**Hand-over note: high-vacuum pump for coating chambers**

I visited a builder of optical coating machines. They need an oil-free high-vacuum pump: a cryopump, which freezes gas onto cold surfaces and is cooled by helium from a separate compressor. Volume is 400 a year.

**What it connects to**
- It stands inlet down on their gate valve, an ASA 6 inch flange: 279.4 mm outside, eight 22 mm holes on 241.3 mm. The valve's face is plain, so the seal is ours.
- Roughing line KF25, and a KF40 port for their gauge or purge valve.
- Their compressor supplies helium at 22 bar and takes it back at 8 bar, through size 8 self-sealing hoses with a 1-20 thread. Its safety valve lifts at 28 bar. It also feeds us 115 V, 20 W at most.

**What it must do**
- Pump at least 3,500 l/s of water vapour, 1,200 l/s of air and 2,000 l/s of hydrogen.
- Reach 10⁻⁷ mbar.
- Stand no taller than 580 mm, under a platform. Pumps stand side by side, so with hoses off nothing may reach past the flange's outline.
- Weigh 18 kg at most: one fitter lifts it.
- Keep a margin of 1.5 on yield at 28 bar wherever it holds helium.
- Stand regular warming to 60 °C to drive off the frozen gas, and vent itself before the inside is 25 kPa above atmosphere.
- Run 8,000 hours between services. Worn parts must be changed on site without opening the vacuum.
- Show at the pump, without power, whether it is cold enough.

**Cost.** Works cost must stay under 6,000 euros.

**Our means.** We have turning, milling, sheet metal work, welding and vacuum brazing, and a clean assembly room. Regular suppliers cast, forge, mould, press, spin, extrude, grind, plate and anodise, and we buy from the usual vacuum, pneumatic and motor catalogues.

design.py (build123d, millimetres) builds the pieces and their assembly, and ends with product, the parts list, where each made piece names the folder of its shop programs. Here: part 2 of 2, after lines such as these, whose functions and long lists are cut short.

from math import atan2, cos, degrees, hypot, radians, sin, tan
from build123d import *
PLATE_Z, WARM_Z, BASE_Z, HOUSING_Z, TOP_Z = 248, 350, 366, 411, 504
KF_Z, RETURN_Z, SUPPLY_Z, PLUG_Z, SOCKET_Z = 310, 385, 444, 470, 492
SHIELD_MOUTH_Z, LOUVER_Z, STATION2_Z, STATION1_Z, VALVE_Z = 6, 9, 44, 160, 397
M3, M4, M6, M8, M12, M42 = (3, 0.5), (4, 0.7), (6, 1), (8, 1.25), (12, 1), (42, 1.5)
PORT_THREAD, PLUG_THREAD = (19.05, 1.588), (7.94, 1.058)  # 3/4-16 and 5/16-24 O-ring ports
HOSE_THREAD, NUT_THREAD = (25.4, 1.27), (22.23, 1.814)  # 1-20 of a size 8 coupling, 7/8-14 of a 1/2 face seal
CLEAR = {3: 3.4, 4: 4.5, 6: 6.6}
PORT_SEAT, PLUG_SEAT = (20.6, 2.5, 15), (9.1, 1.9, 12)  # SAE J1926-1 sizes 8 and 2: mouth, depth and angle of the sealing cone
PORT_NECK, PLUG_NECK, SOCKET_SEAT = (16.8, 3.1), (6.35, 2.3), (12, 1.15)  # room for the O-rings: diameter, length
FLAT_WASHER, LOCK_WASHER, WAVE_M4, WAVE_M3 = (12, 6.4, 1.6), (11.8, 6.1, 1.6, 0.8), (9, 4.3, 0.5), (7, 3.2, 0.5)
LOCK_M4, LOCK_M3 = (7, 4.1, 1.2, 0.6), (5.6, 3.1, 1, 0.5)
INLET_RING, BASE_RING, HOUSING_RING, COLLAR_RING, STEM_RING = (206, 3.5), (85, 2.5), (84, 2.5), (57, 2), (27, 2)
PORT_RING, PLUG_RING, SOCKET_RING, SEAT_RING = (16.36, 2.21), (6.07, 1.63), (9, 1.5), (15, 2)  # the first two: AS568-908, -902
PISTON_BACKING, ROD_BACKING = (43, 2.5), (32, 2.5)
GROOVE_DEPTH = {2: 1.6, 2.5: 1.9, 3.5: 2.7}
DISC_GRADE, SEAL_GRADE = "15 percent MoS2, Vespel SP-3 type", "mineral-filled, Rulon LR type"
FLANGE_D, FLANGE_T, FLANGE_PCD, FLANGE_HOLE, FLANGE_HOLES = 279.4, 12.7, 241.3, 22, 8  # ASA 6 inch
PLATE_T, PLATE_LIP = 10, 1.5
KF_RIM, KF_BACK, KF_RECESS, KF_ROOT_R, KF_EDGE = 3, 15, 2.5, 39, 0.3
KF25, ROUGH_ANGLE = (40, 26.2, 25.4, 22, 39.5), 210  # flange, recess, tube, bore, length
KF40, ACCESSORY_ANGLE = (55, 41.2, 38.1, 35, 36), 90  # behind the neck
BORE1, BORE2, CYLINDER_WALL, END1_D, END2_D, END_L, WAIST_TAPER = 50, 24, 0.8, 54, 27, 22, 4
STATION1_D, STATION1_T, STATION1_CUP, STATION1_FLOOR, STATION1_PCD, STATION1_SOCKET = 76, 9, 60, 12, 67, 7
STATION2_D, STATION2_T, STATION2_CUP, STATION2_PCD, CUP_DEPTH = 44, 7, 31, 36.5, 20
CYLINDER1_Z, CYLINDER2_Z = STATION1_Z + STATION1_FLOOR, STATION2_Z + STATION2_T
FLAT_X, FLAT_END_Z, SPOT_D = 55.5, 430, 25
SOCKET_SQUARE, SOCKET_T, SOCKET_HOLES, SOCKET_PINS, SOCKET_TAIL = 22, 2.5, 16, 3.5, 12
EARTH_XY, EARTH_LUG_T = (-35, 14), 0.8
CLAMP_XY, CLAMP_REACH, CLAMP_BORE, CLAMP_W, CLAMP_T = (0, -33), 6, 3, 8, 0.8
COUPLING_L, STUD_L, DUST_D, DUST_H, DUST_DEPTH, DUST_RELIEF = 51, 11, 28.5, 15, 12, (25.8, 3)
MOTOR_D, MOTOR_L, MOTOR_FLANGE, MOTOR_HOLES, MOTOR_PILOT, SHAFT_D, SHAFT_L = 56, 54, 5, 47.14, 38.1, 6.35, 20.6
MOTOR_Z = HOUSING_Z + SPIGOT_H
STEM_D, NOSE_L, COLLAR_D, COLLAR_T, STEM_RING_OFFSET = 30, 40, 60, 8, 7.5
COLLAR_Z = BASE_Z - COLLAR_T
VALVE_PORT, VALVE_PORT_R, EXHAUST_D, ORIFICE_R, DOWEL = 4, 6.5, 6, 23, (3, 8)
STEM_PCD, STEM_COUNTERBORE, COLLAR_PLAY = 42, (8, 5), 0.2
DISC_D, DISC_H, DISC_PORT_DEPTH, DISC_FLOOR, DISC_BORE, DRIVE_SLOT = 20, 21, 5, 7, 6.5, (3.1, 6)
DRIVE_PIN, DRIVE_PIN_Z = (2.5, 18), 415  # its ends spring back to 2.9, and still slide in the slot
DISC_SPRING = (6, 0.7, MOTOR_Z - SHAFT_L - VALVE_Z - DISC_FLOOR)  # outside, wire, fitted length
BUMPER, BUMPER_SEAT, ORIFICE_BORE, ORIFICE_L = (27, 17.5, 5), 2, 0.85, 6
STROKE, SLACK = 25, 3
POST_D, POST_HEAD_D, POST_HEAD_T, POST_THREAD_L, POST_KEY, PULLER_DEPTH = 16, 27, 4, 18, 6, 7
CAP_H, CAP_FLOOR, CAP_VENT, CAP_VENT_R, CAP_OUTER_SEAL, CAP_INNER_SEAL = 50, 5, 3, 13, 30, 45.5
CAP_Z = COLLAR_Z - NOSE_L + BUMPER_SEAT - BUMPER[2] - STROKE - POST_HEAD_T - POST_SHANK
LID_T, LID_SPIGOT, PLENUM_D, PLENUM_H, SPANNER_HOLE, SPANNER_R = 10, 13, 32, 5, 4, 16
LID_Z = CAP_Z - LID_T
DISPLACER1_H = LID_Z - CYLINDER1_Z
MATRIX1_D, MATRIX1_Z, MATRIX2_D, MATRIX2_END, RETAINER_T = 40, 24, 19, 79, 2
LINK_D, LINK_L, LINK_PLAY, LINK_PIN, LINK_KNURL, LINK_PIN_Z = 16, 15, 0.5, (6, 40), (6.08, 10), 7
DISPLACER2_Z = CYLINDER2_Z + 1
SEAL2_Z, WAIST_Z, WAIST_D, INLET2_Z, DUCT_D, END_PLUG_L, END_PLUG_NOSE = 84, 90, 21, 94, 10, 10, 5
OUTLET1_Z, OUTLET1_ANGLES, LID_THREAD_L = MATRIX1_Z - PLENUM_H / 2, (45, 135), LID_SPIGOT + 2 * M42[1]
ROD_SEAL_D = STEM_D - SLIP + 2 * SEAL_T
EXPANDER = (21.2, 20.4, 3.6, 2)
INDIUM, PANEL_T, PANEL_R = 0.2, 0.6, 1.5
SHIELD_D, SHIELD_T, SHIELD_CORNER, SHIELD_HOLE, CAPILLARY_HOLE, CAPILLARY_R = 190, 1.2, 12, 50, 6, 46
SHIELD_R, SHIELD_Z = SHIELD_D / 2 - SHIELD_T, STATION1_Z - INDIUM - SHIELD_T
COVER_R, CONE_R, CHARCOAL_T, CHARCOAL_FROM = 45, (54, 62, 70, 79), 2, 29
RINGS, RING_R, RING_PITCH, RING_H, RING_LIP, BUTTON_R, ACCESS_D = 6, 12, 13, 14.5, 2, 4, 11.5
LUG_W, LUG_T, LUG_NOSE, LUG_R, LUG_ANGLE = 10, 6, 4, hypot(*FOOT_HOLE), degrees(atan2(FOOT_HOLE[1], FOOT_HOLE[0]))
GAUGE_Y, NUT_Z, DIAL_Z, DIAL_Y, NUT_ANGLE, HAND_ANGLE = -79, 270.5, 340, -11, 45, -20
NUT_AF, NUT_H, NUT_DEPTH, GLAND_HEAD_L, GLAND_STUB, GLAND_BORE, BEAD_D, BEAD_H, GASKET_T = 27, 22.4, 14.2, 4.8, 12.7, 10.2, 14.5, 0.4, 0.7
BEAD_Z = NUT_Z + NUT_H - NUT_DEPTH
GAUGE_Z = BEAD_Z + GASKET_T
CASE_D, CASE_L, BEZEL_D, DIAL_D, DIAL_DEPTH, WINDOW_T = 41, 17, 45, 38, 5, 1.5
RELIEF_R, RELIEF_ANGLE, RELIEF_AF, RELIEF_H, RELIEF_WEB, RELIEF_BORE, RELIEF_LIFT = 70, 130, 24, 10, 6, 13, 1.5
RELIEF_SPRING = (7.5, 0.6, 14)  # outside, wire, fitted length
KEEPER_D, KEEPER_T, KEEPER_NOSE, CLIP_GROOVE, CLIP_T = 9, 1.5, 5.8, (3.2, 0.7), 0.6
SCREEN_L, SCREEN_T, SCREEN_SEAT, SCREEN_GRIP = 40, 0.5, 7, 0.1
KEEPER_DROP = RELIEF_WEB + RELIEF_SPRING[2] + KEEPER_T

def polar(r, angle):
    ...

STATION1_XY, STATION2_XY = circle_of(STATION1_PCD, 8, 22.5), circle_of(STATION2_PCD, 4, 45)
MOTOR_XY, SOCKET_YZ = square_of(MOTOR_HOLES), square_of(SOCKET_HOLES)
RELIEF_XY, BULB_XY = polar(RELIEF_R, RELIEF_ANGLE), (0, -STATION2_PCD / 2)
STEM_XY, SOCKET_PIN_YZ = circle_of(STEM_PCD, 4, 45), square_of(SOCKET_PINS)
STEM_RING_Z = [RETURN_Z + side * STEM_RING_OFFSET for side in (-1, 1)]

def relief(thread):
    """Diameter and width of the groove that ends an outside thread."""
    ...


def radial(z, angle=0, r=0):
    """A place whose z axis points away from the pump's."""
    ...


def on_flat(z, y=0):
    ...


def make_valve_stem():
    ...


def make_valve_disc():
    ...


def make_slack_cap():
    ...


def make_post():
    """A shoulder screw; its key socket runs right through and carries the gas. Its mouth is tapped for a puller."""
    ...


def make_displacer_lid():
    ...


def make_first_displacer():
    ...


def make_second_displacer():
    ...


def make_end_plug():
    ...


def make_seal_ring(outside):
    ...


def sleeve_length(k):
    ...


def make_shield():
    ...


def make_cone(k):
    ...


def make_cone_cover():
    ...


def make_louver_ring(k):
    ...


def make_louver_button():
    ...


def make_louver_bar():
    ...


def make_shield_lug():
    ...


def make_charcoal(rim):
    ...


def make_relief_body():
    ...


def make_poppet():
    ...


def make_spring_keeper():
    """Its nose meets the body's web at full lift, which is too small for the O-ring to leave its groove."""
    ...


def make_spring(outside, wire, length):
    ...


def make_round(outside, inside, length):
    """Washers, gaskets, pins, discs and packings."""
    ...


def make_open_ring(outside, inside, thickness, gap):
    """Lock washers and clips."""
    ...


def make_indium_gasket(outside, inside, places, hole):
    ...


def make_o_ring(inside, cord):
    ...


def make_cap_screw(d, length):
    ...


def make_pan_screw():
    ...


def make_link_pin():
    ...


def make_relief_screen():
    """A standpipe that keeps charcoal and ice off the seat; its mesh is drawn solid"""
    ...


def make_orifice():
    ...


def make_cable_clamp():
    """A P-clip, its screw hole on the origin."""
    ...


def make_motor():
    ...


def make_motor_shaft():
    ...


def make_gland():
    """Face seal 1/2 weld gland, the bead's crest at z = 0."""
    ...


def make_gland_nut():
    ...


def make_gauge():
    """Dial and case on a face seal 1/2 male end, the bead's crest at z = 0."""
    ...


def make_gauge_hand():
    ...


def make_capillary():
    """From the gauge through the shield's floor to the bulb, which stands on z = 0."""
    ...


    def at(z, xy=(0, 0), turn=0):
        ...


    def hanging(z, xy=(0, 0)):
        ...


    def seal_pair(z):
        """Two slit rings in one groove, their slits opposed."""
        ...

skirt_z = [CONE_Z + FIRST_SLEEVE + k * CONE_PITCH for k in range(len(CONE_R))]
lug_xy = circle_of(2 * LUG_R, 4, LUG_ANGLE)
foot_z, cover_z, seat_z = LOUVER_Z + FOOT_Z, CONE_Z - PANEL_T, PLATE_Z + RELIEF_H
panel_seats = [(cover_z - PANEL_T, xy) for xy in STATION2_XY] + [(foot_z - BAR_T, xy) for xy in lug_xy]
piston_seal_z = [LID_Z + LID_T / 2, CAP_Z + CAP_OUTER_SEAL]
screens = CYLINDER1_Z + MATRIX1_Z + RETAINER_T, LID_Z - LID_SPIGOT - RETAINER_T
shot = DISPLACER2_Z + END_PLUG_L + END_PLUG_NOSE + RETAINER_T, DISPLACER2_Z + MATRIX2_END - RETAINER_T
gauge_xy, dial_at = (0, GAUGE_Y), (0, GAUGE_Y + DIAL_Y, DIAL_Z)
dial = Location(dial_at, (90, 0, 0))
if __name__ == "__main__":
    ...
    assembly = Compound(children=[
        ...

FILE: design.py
        on_flat(SOCKET_Z) * at(-SOCKET_SEAT[1] / 2) * make_o_ring(*SOCKET_RING),  # Receptacle O-ring
        *[on_flat(SOCKET_Z + z, y) * at(SOCKET_T) * make_open_ring(*LOCK_M3) for y, z in SOCKET_YZ],  # Receptacle washer
        *[on_flat(SOCKET_Z + z, y) * at(SOCKET_T + LOCK_M3[2]) * make_pan_screw() for y, z in SOCKET_YZ],  # Receptacle screw

        at(MOTOR_Z) * make_motor(),  # Motor
        at(MOTOR_Z) * make_motor_shaft(),  # Motor shaft
        *[at(MOTOR_Z + MOTOR_FLANGE, xy) * make_open_ring(*LOCK_M4) for xy in MOTOR_XY],  # Motor washer
        *[at(MOTOR_Z + MOTOR_FLANGE + LOCK_M4[2], xy) * make_cap_screw(4, 12) for xy in MOTOR_XY],  # Motor screw
        at(MOTOR_Z + EARTH_LUG_T, EARTH_XY) * make_open_ring(*LOCK_M4),  # Earth washer
        at(MOTOR_Z + EARTH_LUG_T + LOCK_M4[2], EARTH_XY) * make_cap_screw(4, 8),  # Earth screw
        at(MOTOR_Z, CLAMP_XY) * make_cable_clamp(),  # Cable clamp
        at(MOTOR_Z + CLAMP_T, CLAMP_XY) * make_open_ring(*LOCK_M4),  # Clamp washer
        at(MOTOR_Z + CLAMP_T + LOCK_M4[2], CLAMP_XY) * make_cap_screw(4, 8),  # Clamp screw
        radial(DRIVE_PIN_Z, 0, -DRIVE_PIN[1] / 2) * make_round(DRIVE_PIN[0], 1.5, DRIVE_PIN[1]),  # Drive pin
        at(VALVE_Z + DISC_FLOOR) * make_spring(*DISC_SPRING),  # Valve spring
        at(VALVE_Z) * make_valve_disc(),  # Valve disc
        at(COLLAR_Z) * make_valve_stem(),  # Valve stem
        *[at(z) * make_o_ring(*STEM_RING) for z in STEM_RING_Z],  # Stem O-ring
        at(COLLAR_Z + COLLAR_T / 2) * make_o_ring(*COLLAR_RING),  # Collar O-ring
        at(BASE_Z - DOWEL[1] / 2, (ORIFICE_R, 0)) * make_round(DOWEL[0], 0, DOWEL[1]),  # Stem dowel
        *[hanging(COLLAR_Z + STEM_COUNTERBORE[1], xy) * make_open_ring(*LOCK_M4) for xy in STEM_XY],  # Stem washer
        *[hanging(COLLAR_Z + STEM_COUNTERBORE[1] - LOCK_M4[2], xy) * make_cap_screw(4, 12) for xy in STEM_XY],  # Stem screw
        at(BASE_Z, (-ORIFICE_R, 0)) * make_orifice(),  # Orifice
        hanging(COLLAR_Z - NOSE_L + BUMPER_SEAT) * make_round(*BUMPER),  # Bumper

        at(CAP_Z) * make_slack_cap(),  # Slack cap
        at(CAP_Z) * make_post(),  # Post
        at(LID_Z) * make_displacer_lid(),  # Displacer lid
        at(CYLINDER1_Z) * make_first_displacer(),  # First displacer
        at(screens[0]) * make_round(MATRIX1_D, 0, screens[1] - screens[0]),  # Screen stack
        *[at(z) * make_round(MATRIX1_D, 0, RETAINER_T) for z in (screens[0] - RETAINER_T, screens[1])],  # Screen retainer
        radial(CYLINDER1_Z + LINK_PIN_Z, 90, -LINK_PIN[1] / 2) * make_link_pin(),  # Link pin
        at(DISPLACER2_Z) * make_second_displacer(),  # Second displacer
        at(shot[0]) * make_round(MATRIX2_D, 0, shot[1] - shot[0]),  # Lead shot
        *[at(z) * make_round(MATRIX2_D, 0, RETAINER_T) for z in (shot[0] - RETAINER_T, shot[1])],  # Shot retainer
        at(DISPLACER2_Z) * make_end_plug(),  # End plug
        *[place * make_seal_ring(BORE1) for z in piston_seal_z for place in seal_pair(z)],  # Piston seal
        *[at(z) * make_o_ring(*PISTON_BACKING) for z in piston_seal_z],  # Piston O-ring
        *[place * make_seal_ring(ROD_SEAL_D) for place in seal_pair(CAP_Z + CAP_INNER_SEAL)],  # Rod seal
        at(CAP_Z + CAP_INNER_SEAL) * make_o_ring(*ROD_BACKING),  # Rod O-ring
        *[place * make_seal_ring(BORE2) for place in seal_pair(DISPLACER2_Z + SEAL2_Z)],  # Cold seal
        at(DISPLACER2_Z + SEAL2_Z - EXPANDER[2] / 2) * make_open_ring(*EXPANDER),  # Seal expander

        hanging(STATION1_Z) * make_indium_gasket(STATION1_D, SHIELD_HOLE, STATION1_XY, CLEAR[4]),  # First indium gasket
        hanging(SHIELD_Z) * make_shield(),  # Shield
        *[hanging(SHIELD_Z, xy) * make_round(*WAVE_M4) for xy in STATION1_XY],  # Shield washer
        *[hanging(SHIELD_Z - WAVE_M4[2], xy) * make_cap_screw(4, 10) for xy in STATION1_XY],  # Shield screw
        hanging(STATION2_Z) * make_indium_gasket(STATION2_D, 0, STATION2_XY, CLEAR[3]),  # Second indium gasket
        at(cover_z) * make_cone_cover(),  # Cone cover
        at(skirt_z[0] - sleeve_length(0)) * make_cone(0),  # Cone A
        at(skirt_z[1] - sleeve_length(1)) * make_cone(1),  # Cone B
        at(skirt_z[2] - sleeve_length(2)) * make_cone(2),  # Cone C
        at(skirt_z[3] - sleeve_length(3)) * make_cone(3),  # Cone D
        at(cover_z) * make_charcoal(COVER_R),  # Charcoal cover
        at(skirt_z[0]) * make_charcoal(CONE_R[0]),  # Charcoal A
        at(skirt_z[1]) * make_charcoal(CONE_R[1]),  # Charcoal B
        at(skirt_z[2]) * make_charcoal(CONE_R[2]),  # Charcoal C
        at(skirt_z[3]) * make_charcoal(CONE_R[3]),  # Charcoal D
        at(LOUVER_Z + BUTTON_R + RING_PITCH - RING_R) * make_louver_button(),  # Louver button
        at(LOUVER_Z) * make_louver_ring(0),  # Louver ring A
        at(LOUVER_Z) * make_louver_ring(1),  # Louver ring B
        at(LOUVER_Z) * make_louver_ring(2),  # Louver ring C
        at(LOUVER_Z) * make_louver_ring(3),  # Louver ring D
        at(LOUVER_Z) * make_louver_ring(4),  # Louver ring E
        at(LOUVER_Z) * make_louver_ring(5),  # Louver ring F
        *[at(LOUVER_Z, turn=90 * k) * make_louver_bar() for k in range(4)],  # Louver bar
        *[at(foot_z, xy) * make_round(8, CLEAR[3], INDIUM) for xy in lug_xy],  # Indium washer
        *[at(foot_z + INDIUM, xy, LUG_ANGLE + 90 * k) * make_shield_lug() for k, xy in enumerate(lug_xy)],  # Shield lug
        *[hanging(z, xy) * make_round(*WAVE_M3) for z, xy in panel_seats],  # Panel washer
        *[hanging(z - WAVE_M3[2], xy) * make_cap_screw(3, 8) for z, xy in panel_seats],  # Panel screw

        at(BEAD_Z, gauge_xy) * make_gland(),  # Gland
        at(NUT_Z, gauge_xy, NUT_ANGLE) * make_gland_nut(),  # Gland nut
        at(BEAD_Z, gauge_xy) * make_round(19.8, 11.2, GASKET_T),  # Gland gasket
        at(GAUGE_Z, gauge_xy) * make_gauge(),  # Gauge
        dial * at(0, turn=HAND_ANGLE) * make_gauge_hand(),  # Gauge hand
        dial * at(DIAL_DEPTH - WINDOW_T) * make_round(DIAL_D, 0, WINDOW_T),  # Gauge window
        at(STATION2_Z) * make_capillary(),  # Capillary

        at(PLATE_Z, RELIEF_XY) * make_relief_body(),  # Relief body
        at(seat_z - GROOVE_DEPTH[SEAT_RING[1]] / 2, RELIEF_XY) * make_o_ring(*SEAT_RING),  # Seat O-ring
        at(seat_z, RELIEF_XY) * make_poppet(),  # Poppet
        at(seat_z - KEEPER_DROP + KEEPER_T, RELIEF_XY) * make_spring(*RELIEF_SPRING),  # Relief spring
        at(seat_z - KEEPER_DROP, RELIEF_XY) * make_spring_keeper(),  # Spring keeper
        hanging(seat_z - KEEPER_DROP, RELIEF_XY) * make_open_ring(7, CLIP_GROOVE[0], CLIP_T, 2.7),  # Poppet clip
        at(PLATE_Z - PLATE_T + SCREEN_SEAT, RELIEF_XY) * make_relief_screen(),  # Relief screen
    ])

    def copies(name, last=1, first=1):
        return [f"{name}-{k}" for k in range(first, last + 1)]

    def made(material, finish, *names, **more):
        return {name: {"folder": name.lower().replace(" ", "_"), "material": material, "finish": finish, **more} for name in names}

    def bought(name, material, finish=None, **more):
        return {"bought": name, "material": material, "finish": finish or material, **more}

    def thread(size, male, z0, z1, place=Location()):
        ends = [list((place * at(z)).position) for z in (z0, z1)]
        return {"male": male, "d": size[0], "pitch": size[1], "from": ends[0], "to": ends[1]}

    def put(what, way=None, travel=0, **more):
        names = what if isinstance(what, list) else [what if what[0] == "@" or what[-1].isdigit() else what + "-1"]
        return {"put": names, **({"from": way, "travel": travel} if way else {}), **more}

    def chain(how, *names):
        return [[a + "-1", b + "-1", how] for a, b in zip(names, names[1:])]

    ABOVE, BELOW, RIGHT, LEFT, FRONT, BACK = [0, 0, 1], [0, 0, -1], [1, 0, 0], [-1, 0, 0], [0, -1, 0], [0, 1, 0]
    STEEL = "stainless steel 304"
    MOTOR = "synchronous motor NEMA 23, 72 rpm, 0.8 N m, 115 V 15 W, with leads and cross-drilled shaft"
    THERMOMETER = "hydrogen vapour-pressure thermometer, dial 40, face seal 1/2 male, with capillary and bulb"
    leads = [("L1", "AWG22 red PTFE", 0.2), ("L2", "AWG22 black PTFE", 0.2), ("N", "AWG22 white PTFE", 0.2), ("PE", "AWG20 green-yellow PTFE")]
    pair_at = [*polar(36, -45), MOTOR_Z + 35]
    cones = [f"Cone {k}" for k in "ABCD"]
    louver = ["Louver button", *[f"Louver ring {k}" for k in "ABCDEF"]]
    o_rings = {"Inlet": INLET_RING, "Base": BASE_RING, "Housing": HOUSING_RING, "Port": PORT_RING, "Plug": PLUG_RING,
               "Receptacle": SOCKET_RING, "Stem": STEM_RING, "Collar": COLLAR_RING, "Piston": PISTON_BACKING,
               "Rod": ROD_BACKING}

    product = {
        "name": "Two-stage cryopump, 200 mm",
        "yearly": 400,
        "pieces": {
            **made("stainless steel 304L", "stainless steel", "Inlet flange", "Shell", "End plate", "Neck", "Roughing port", "Accessory port",
                   "Warm flange", "First cylinder", "Second cylinder", "Post", "Relief body", "Poppet", "Spring keeper"),
            **made(STEEL, "stainless steel", "Valve spring", "Relief spring"),
            **made("aluminium 6061-T6", "aluminium", "Motor base", "Motor housing", "Dust cap"),
            **made("aluminium 6061-T6", "dark grey anodised aluminium", "Valve stem", "Slack cap", "Displacer lid"),
            **made("copper OFHC", "copper", "First station", "Second station"),
            **made("copper OFHC", "nickel", "Shield", inside="black"),
            **made("copper OFHC", "nickel", "Shield lug", "Cone cover", *cones, *louver, "Louver bar"),
            **made("phenolic laminate", "#8a5a2b plastic", "First displacer", "Second displacer", "End plug"),
            **made("polyimide", "#3a3028 plastic", "Valve disc", grade=DISC_GRADE),
            **made("PTFE", "#7a3b32 plastic", "Piston seal", "Rod seal", "Cold seal", flexible=True, grade=SEAL_GRADE),
            **{f"{name} O-ring": bought(f"ORING {d}x{cord}", "rubber FKM", "black rubber") for name, (d, cord) in o_rings.items()},
            "Seat O-ring": bought("ORING {}x{} 50 Shore A".format(*SEAT_RING), "rubber FKM", "black rubber"),
            **{f"Charcoal {k}": bought("activated charcoal granules 12 x 30 mesh, poured on wet epoxy resin", "cast epoxy with charcoal", "black")
               for k in ["cover", *"ABCD"]},
            "Head bolt": bought("ISO4017 M6x150", STEEL),  # tightened to 6 N m
            "Flat washer": bought("ISO7089 M6", STEEL),
            "Lock washer": bought("DIN 127 lock washer M6", STEEL),
            **{name: bought("ISO4762 M4x12", STEEL) for name in ("Motor screw", "Stem screw")},
            **{name: bought("ISO4762 M4x8", STEEL) for name in ("Earth screw", "Clamp screw")},
            "Cable clamp": bought("P-clip 3 x 8 for M4, PTFE-lined", STEEL),
            **{name: bought("DIN 7980 lock washer M4", STEEL) for name in ("Motor washer", "Earth washer", "Clamp washer", "Stem washer")},
            "Receptacle screw": bought("ISO7045 M3x8", STEEL),
            "Receptacle washer": bought("DIN 7980 lock washer M3", STEEL),
            "Shield screw": bought("ISO4762 M4x10", STEEL),
            "Shield washer": bought("DIN137 M4", STEEL),
            "Panel screw": bought("ISO4762 M3x8", STEEL),
            "Panel washer": bought("DIN137 M3", STEEL),
            "Link pin": bought("knurled pin 6 x 40, straight knurl at one end", STEEL),
            "Stem dowel": bought("ISO2338 3x8", STEEL),
            "Drive pin": bought("ISO 8752 roll pin 2.5 x 18", STEEL),
            "Poppet clip": bought("DIN6799 3.2", STEEL),
            "Relief screen": bought("wire mesh thimble strainer 13 x 40, 100 mesh, with push-in ferrule", STEEL, grams=4),
            "Seal expander": bought("piston ring expander 21 x 3.6 x 0.4, 23 across when free", "stainless spring steel 301", flexible=True),
            "Bumper": bought("urethane bumper ring 27 x 17.5 x 5, 90 Shore A", "rubber PU", "black rubber"),
            "Orifice": bought(f"screw-in orifice M4 x 6, bore {ORIFICE_BORE}", "brass", threads=[thread(M4, True, 0, -ORIFICE_L)]),
            # Helium flows through screens, shot and retainers, which are drawn solid
            "Screen stack": bought("bronze wire screen discs 40, 250 mesh, stacked", "phosphor bronze", grams=200),
            "Screen retainer": bought("porous bronze filter disc 40 x 2", "sintered bronze", "bronze"),
            "Lead shot": bought("lead shot 0.25, packed", "lead", "dark grey", grams=120),
            "Shot retainer": bought("porous bronze filter disc 19 x 2", "sintered bronze", "bronze"),
            "First indium gasket": bought("indium foil 0.2, die-cut ring", "indium", "silver"),
            "Second indium gasket": bought("indium foil 0.2, die-cut disc", "indium", "silver"),
            "Indium washer": bought("indium foil 0.2, die-cut washer", "indium", "silver"),
            "Helium coupling": bought("self-sealing helium coupling size 8, male half with 3/4-16 port adapter", STEEL, grams=130,
                                      threads=[thread(PORT_THREAD, True, -PORT_NECK[1], -STUD_L), thread(HOSE_THREAD, True, COUPLING_L - DUST_DEPTH - 1, COUPLING_L)]),
            "Helium relief valve": bought("miniature relief valve 5/16-24, soft seat, opens at 27.5 bar", STEEL,
                                          threads=[thread(PLUG_THREAD, True, -PLUG_NECK[1], -STUD_L)]),
            "Receptacle": bought("hermetic square-flange receptacle, 4 pins, 250 V 5 A, with potted leads", STEEL, "nickel"),
            "Motor": bought(MOTOR, "steel", "black paint", grams=650),
            "Motor shaft": bought(MOTOR, STEEL),
            "Gland": bought("face seal 1/2 weld gland", "stainless steel 316L", "stainless steel"),
            "Gland nut": bought("face seal 1/2 female nut", "stainless steel 316", threads=[thread(NUT_THREAD, False, NUT_H / 2, NUT_H)]),
            "Gland gasket": bought("face seal 1/2 gasket", "copper"),
            "Gauge": bought(THERMOMETER, STEEL, inside="white paint", grams=150, threads=[thread(NUT_THREAD, True, GLAND_HEAD_L, 17)]),
            "Gauge hand": bought(THERMOMETER, "aluminium", "black paint"),
            "Gauge window": bought(THERMOMETER, "glass", "clear"),
            "Capillary": bought(THERMOMETER, STEEL, flexible=True),
        },
        "bodies": {
            "frame": [],
            "rotor": ["Motor shaft-1", "Drive pin-1", "Valve spring-1", "Valve disc-1"],
            "displacer": ["Post-1", "Displacer lid-1", "First displacer-1", "Screen stack-1", *copies("Screen retainer", 2),
                          "Link pin-1", "Second displacer-1", "Lead shot-1", *copies("Shot retainer", 2), "End plug-1",
                          *copies("Piston seal", 2), "Piston O-ring-1", *copies("Cold seal", 2), "Seal expander-1"],
            "slack cap": ["Slack cap-1", *copies("Piston seal", 4, 3), "Piston O-ring-2", *copies("Rod seal", 2), "Rod O-ring-1"],
            "poppet": ["Poppet-1", "Spring keeper-1", "Poppet clip-1"],
            "hand": ["Gauge hand-1"],
            "supply cap": ["Dust cap-1"],
            "return cap": ["Dust cap-2"],
        },
        "joins": [
            *chain("braze", "Second station", "Second cylinder", "First station", "First cylinder", "Warm flange"),  # vacuum furnace
            *chain("weld", "Inlet flange", "Shell", "End plate", "Neck", "Warm flange"),  # TIG from inside; the last from outside, right through
            *chain("weld", "Roughing port", "Neck", "Accessory port"), *chain("weld", "Gland", "End plate"),  # TIG
            *chain("weld", *cones),  # three spots on each nested sleeve, in a jig that sets the pitch
            *chain("solder", *cones),  # tin-silver fills the whole lap: it carries the heat, and keeps the plating bath out
            *[[f"Charcoal {k}-1", f"Cone {k}-1", "glue"] for k in ["cover", *"ABCD"]],  # epoxy
            *[[ring + "-1", bar, "solder"] for ring in louver for bar in copies("Louver bar", 4)],
            *[[lug, "Shield-1", "solder"] for lug in copies("Shield lug", 4)],  # silver-brazed by torch
            *chain("solder", "Capillary", "Second station"),  # indium
            *chain("glue", "End plug", "Second displacer"), *chain("glue", "Bumper", "Valve stem"),
            *chain("glue", "Post", "Displacer lid", "First displacer"), *chain("glue", "Orifice", "Valve stem"),  # thread locker that hand tools undo
            *chain("press", "Link pin", "First displacer"), *chain("press", "Stem dowel", "Valve stem"),
            *chain("press", "Drive pin", "Motor shaft"), *chain("press", "Relief screen", "Relief body"),
        ],
        "joints": [
            {"name": "valve", "type": "hinge", "on": "frame", "moves": "rotor", "at": [0, 0, MOTOR_Z], "axis": ABOVE},
            {"name": "stroke", "type": "slide", "on": "frame", "moves": "displacer", "at": [0, 0, LID_Z], "axis": ABOVE,
             "range": [0, STROKE], "holds_by": "load"},
            {"name": "slack", "type": "slide", "on": "displacer", "moves": "slack cap", "at": [0, 0, CAP_Z], "axis": ABOVE,
             "range": [0, SLACK], "holds_by": "load"},
            {"name": "relief", "type": "slide", "on": "frame", "moves": "poppet", "at": [*RELIEF_XY, seat_z], "axis": ABOVE,
             "range": [0, RELIEF_LIFT]},
            {"name": "reading", "type": "hinge", "on": "frame", "moves": "hand", "at": dial_at, "axis": FRONT,
             "range": [-45 - HAND_ANGLE, 225 - HAND_ANGLE], "holds_by": "load"},
            *[{"name": name, "type": "screw", "on": "frame", "moves": name, "at": [FLAT_X + COUPLING_L, 0, z], "axis": RIGHT,
               "pitch": HOSE_THREAD[1], "range": [0, 3600], "comes_out": True} for name, z in (("supply cap", SUPPLY_Z), ("return cap", RETURN_Z))],
        ],
        "stops": [
            {"joint": "stroke", "at": 0, "between": ["First displacer-1", "First station-1"]},  # at rest; when running, the snubber turns it short of this
            {"joint": "stroke", "at": STROKE, "between": ["Post-1", "Bumper-1"]},  # once cold, trapped gas turns it short of this
            {"joint": "slack", "at": 0, "between": ["Slack cap-1", "Displacer lid-1"]},
            {"joint": "slack", "at": SLACK, "between": ["Slack cap-1", "Post-1"]},
            # Spring and atmosphere, 27 N, squeeze the soft O-ring until the poppet is within 0.05 of the body
            {"joint": "relief", "at": 0, "between": ["Poppet-1", "Relief body-1"]},
            {"joint": "relief", "at": RELIEF_LIFT, "between": ["Spring keeper-1", "Relief body-1"]},
            {"joint": "supply cap", "at": 0, "between": ["Dust cap-1", "Helium coupling-1"]},
            {"joint": "return cap", "at": 0, "between": ["Dust cap-2", "Helium coupling-2"]},
        ],
        "springs": [{"copy": "Relief spring-1", "from": ["frame", [*RELIEF_XY, seat_z - RELIEF_WEB]],
                     "to": ["poppet", [*RELIEF_XY, seat_z - KEEPER_DROP + KEEPER_T]]}],
        # Switch, fuses and the phase capacitor are in the compressor, which feeds the receptacle.
        "harnesses": [{
            "name": "Motor leads", "after": "Cable clamp-1",
            "ends": {"motor": {"on": "Motor-1", "by": "lead", "at": [-MOTOR_D / 2, 0, MOTOR_Z + MOTOR_L - 10], "out": LEFT, "row": BACK, "pitch": 1.5},
                     "earth": {"on": "Earth screw-1", "by": "ring M4", "at": [*EARTH_XY, MOTOR_Z], "out": FRONT, "row": ABOVE, "after": "Earth screw-1"},
                     "pair": {"by": "Micro-Fit 2x2", "mates": "Receptacle leads.pair", "at": pair_at, "out": BELOW, "row": BACK}},
            "holds": {"clamp": {"by": "Cable clamp-1", "at": [0, CLAMP_XY[1] - CLAMP_REACH, MOTOR_Z + CLAMP_T + CLAMP_BORE / 2], "along": RIGHT}},
            "runs": [["motor", 85, "clamp"], ["earth", 70, "clamp"], ["clamp", 44, "pair"]],
            "wires": [[net, f"pair.{pin}", "earth.1" if net == "PE" else f"motor.{pin}", *wire] for pin, (net, *wire) in enumerate(leads, 1)],
        }, {
            # Long enough to be plugged in while the housing is held clear; it then lies in a loop on the motor.
            "name": "Receptacle leads", "after": "Receptacle-1",
            "ends": {"socket": {"on": "Receptacle-1", "by": "lead", "at": [FLAT_X - SOCKET_TAIL, 0, SOCKET_Z], "out": LEFT,
                                "pins": {str(pin): [FLAT_X - SOCKET_TAIL, y, SOCKET_Z + z] for pin, (y, z) in enumerate(SOCKET_PIN_YZ, 1)}},
                     "pair": {"by": "Micro-Fit 2x2", "mates": "Motor leads.pair", "at": pair_at, "out": ABOVE, "row": BACK,
                              "fitted_in_place": True, "after": "@housing"}},
            "runs": [{"via": ["socket", 150, [10, 18, SOCKET_Z], [-18, 0, SOCKET_Z], [5, -24, SOCKET_Z], "pair"], "cover": "braid"}],
            "wires": [[net, f"socket.{pin}", f"pair.{pin}", *wire] for pin, (net, *wire) in enumerate(leads, 1)],
        }],
        "order": [
            {"group": "cold finger", "steps": [
                put("Second station"), put("Second cylinder", ABOVE, 30), put("First station", ABOVE, 30),
                put("First cylinder", ABOVE, 30), put("Warm flange", ABOVE, 30)]},
            {"group": "gauge port", "steps": [put("Gland"), put("Gland nut", BELOW, 60)]},
            {"group": "neck", "steps": [
                put("Neck"), put("Roughing port", [*polar(1, ROUGH_ANGLE), 0], 20), put("Accessory port", [*polar(1, ACCESSORY_ANGLE), 0], 20),
                put("End plate", BELOW, 20), put("@gauge port", ABOVE, 120)]},
            put("Inlet flange"), put("Shell", ABOVE, 20), put("@neck", ABOVE, 20), put("@cold finger", ABOVE, 320),

            {"group": "shield", "steps": [put("Shield"), put(copies("Shield lug", 4), BELOW, 40)]},
            put("Gland gasket", ABOVE, 30), put(["Gauge-1", "Gauge hand-1", "Gauge window-1"], ABOVE, 240),
            # The capillary is sealed to the gauge: it goes in with it, and is led through the shield as that is fitted
            put("First indium gasket", BELOW, 170), put("@shield", BELOW, 170), put("Capillary", in_place="threaded"),
            put(copies("Shield washer", 8), BELOW, 170), put(copies("Shield screw", 8), BELOW, 180),

            {"group": "second stage", "steps": [
                put("Second displacer"), put("Shot retainer-2", BELOW, 90), put("Lead shot", BELOW, 90), put("Shot retainer-1", BELOW, 30),
                put("End plug", BELOW, 30), put("Seal expander", ABOVE, 60), put("Cold seal-1", ABOVE, 60), put("Cold seal-2", ABOVE, 60)]},
            {"group": "lid", "steps": [
                put("Displacer lid"), put("Piston O-ring-1", ABOVE, 15), put("Piston seal-1", ABOVE, 15), put("Piston seal-2", ABOVE, 15)]},
            {"group": "cap", "steps": [
                put("Slack cap"), put("Piston O-ring-2", ABOVE, 30), put("Piston seal-3", ABOVE, 30), put("Piston seal-4", ABOVE, 30),
                put("Rod O-ring", ABOVE, 15), put("Rod seal-1", ABOVE, 15), put("Rod seal-2", ABOVE, 15)]},
            {"group": "displacers", "steps": [
                put("First displacer"), put("Screen retainer-1", ABOVE, 80), put("Screen stack", ABOVE, 80), put("Screen retainer-2", ABOVE, 20),
                put("@lid", ABOVE, 20), put("@second stage", BELOW, 20), put("Link pin", FRONT, 50), put("@cap", ABOVE, 10), put("Post", ABOVE, 70)]},
            put("@displacers", ABOVE, 320),
            {"group": "stem", "steps": [
                put("Valve stem"), put("Stem dowel", ABOVE, 40), put("Orifice", ABOVE, 40), put("Bumper", BELOW, 10),
                put("Collar O-ring", ABOVE, 40), put("Stem O-ring-1", ABOVE, 30), put("Stem O-ring-2", ABOVE, 30)]},
            {"group": "drive", "steps": [put(["Motor-1", "Motor shaft-1"]), put("Drive pin", RIGHT, 45)]},
            # The base is turned over for spring and disc, which go on in sight through its bore; the stem then keeps them in.
            {"group": "valve", "steps": [
                put("Motor base"), put("Housing O-ring", ABOVE, 20), put("@drive", ABOVE, 40),
                put(copies("Motor washer", 4), ABOVE, 60), put(copies("Motor screw", 4), ABOVE, 70),
                put("Earth washer", ABOVE, 60), put("Earth screw", ABOVE, 70),
                put("Cable clamp", ABOVE, 60), put("Clamp washer", ABOVE, 60), put("Clamp screw", ABOVE, 70),
                put("Valve spring", BELOW, 60), put("Valve disc", BELOW, 60), put("@stem", BELOW, 40),
                put(copies("Stem washer", 4), BELOW, 50), put(copies("Stem screw", 4), BELOW, 60)]},
            {"group": "housing", "steps": [
                put("Motor housing"), put("Receptacle O-ring", RIGHT, 10), put("Receptacle", RIGHT, 20),
                put(copies("Receptacle washer", 4), RIGHT, 20), put(copies("Receptacle screw", 4), RIGHT, 25)]},
            put("Base O-ring", ABOVE, 10), put("@valve", ABOVE, 60), put("@housing", ABOVE, 80),
            put(copies("Flat washer", 8), ABOVE, 10), put(copies("Lock washer", 8), ABOVE, 10), put(copies("Head bolt", 8), ABOVE, 160),
            put([*copies("Port O-ring", 2), "Plug O-ring-1"], RIGHT, 20), put("Helium relief valve", RIGHT, 30),
            put(copies("Helium coupling", 2), RIGHT, 30),

            {"group": "relief valve", "steps": [
                put("Relief body"), put("Seat O-ring", ABOVE, 10), put("Poppet", ABOVE, 30), put("Relief spring", BELOW, 30),
                put("Spring keeper", BELOW, 30), put("Poppet clip", RIGHT, 15), put("Port O-ring-3", BELOW, 20), put("Relief screen", BELOW, 20)]},
            put("@relief valve", path=[[0, 0, 50], [*polar(100, RELIEF_ANGLE), 0]]),

            {"group": "cones", "steps": [
                put(cones[0]), *[put(cone, ABOVE, 60) for cone in cones[1:]], *[put(f"Charcoal {k}", in_place="poured") for k in "ABCD"]]},
            {"group": "cover", "steps": [put("Cone cover"), put("Charcoal cover", ABOVE, 20)]},  # poured like the others
            put("Second indium gasket", BELOW, 50), put("@cones", BELOW, 150), put("@cover", BELOW, 60),
            put(copies("Panel washer", 4), BELOW, 50), put(copies("Panel screw", 4), BELOW, 60),
            {"group": "louver", "steps": [put(copies("Louver bar", 4)), *[put(ring, BELOW, 20) for ring in louver]]},
            put(copies("Indium washer", 4), BELOW, 40), put("@louver", BELOW, 40),
            put(copies("Panel washer", 8, 5), BELOW, 40), put(copies("Panel screw", 8, 5), BELOW, 50),
            put("Inlet O-ring", BELOW, 10), put(copies("Dust cap", 2), RIGHT, 20),
        ],
        "show": [{"move": {"valve": start + angle, "reading": (start + angle) / 2, **move}, "seconds": seconds, "steady": True}
                 for start in (0, 180)
                 for angle, move, seconds in ((50, {}, 0.5), (65, {"slack": SLACK}, 0.25), (135, {"stroke": STROKE}, 1.1),
                                              (150, {"slack": 0}, 0.25), (180, {"stroke": 0}, 0.9))],
        "spec": {
            "size": [FLANGE_D, FLANGE_D, None], "grams": 15900, "volts": 115, "watts": 15, "rpm": 72, "mbar": 1e-7, "bake_c": 70, "bar": 22,
            "head_bolt_newton_metres": 6,
            "vacuum": ["Inlet flange-1", "Shell-1", "End plate-1", "Neck-1", "Roughing port-1", "Accessory port-1", "Warm flange-1",
                       "First cylinder-1", "First station-1", "Second cylinder-1", "Second station-1", "Gland-1", "Relief body-1", "Poppet-1"],
            "mates": [["Inlet flange-1", "PCD 241.3"],
                      ["Roughing port-1", "KF25 flange", [*polar(KF_ROOT_R + KF25[-1], ROUGH_ANGLE), KF_Z], [*polar(1, ROUGH_ANGLE), 0]],
                      ["Accessory port-1", "KF40 flange"],
                      ["Gland-1", "face seal 1/2 gland", [*gauge_xy, BEAD_Z], ABOVE], ["Gland nut-1", "face seal 1/2 female nut"],
                      ["Gland-1", "face seal 1/2 female", [*gauge_xy, BEAD_Z], ABOVE], ["Motor base-1", "NEMA 23 mount"]],
            "loads": [{"in": name + "-1", "bar": 28} for name in ("Motor housing", "Motor base", "First cylinder", "Second cylinder")],
            "flows": [
                {"of": "helium", "bar": 22, "in": [FLAT_X + 40, 0, SUPPLY_Z], "out": [0, 0, CAP_Z], "open": {"valve": 90}, "shut": {"valve": 0}, "bore": 5},
                {"of": "helium", "bar": 8, "in": [0, 0, CAP_Z], "out": [FLAT_X + 40, 0, RETURN_Z], "open": {"valve": 0}, "shut": {"valve": 90}, "bore": 5}],
        },
    }
    for name, threads in {
        "End plate": [thread(PORT_THREAD, False, -PORT_SEAT[1], -PLATE_T, at(0, RELIEF_XY))],
        "Relief body": [thread(PORT_THREAD, True, -PORT_NECK[1], -PLATE_T)],
        "Post": [thread(M12, True, -relief(M12)[1], -POST_THREAD_L)],
        "Displacer lid": [thread(M12, False, LID_T, PLENUM_H - LID_SPIGOT), thread(M42, True, -relief(M42)[1], -LID_SPIGOT)],
        "First displacer": [thread(M42, False, DISPLACER1_H, DISPLACER1_H - LID_THREAD_L)],
    }.items():
        product["pieces"][name]["threads"] = threads
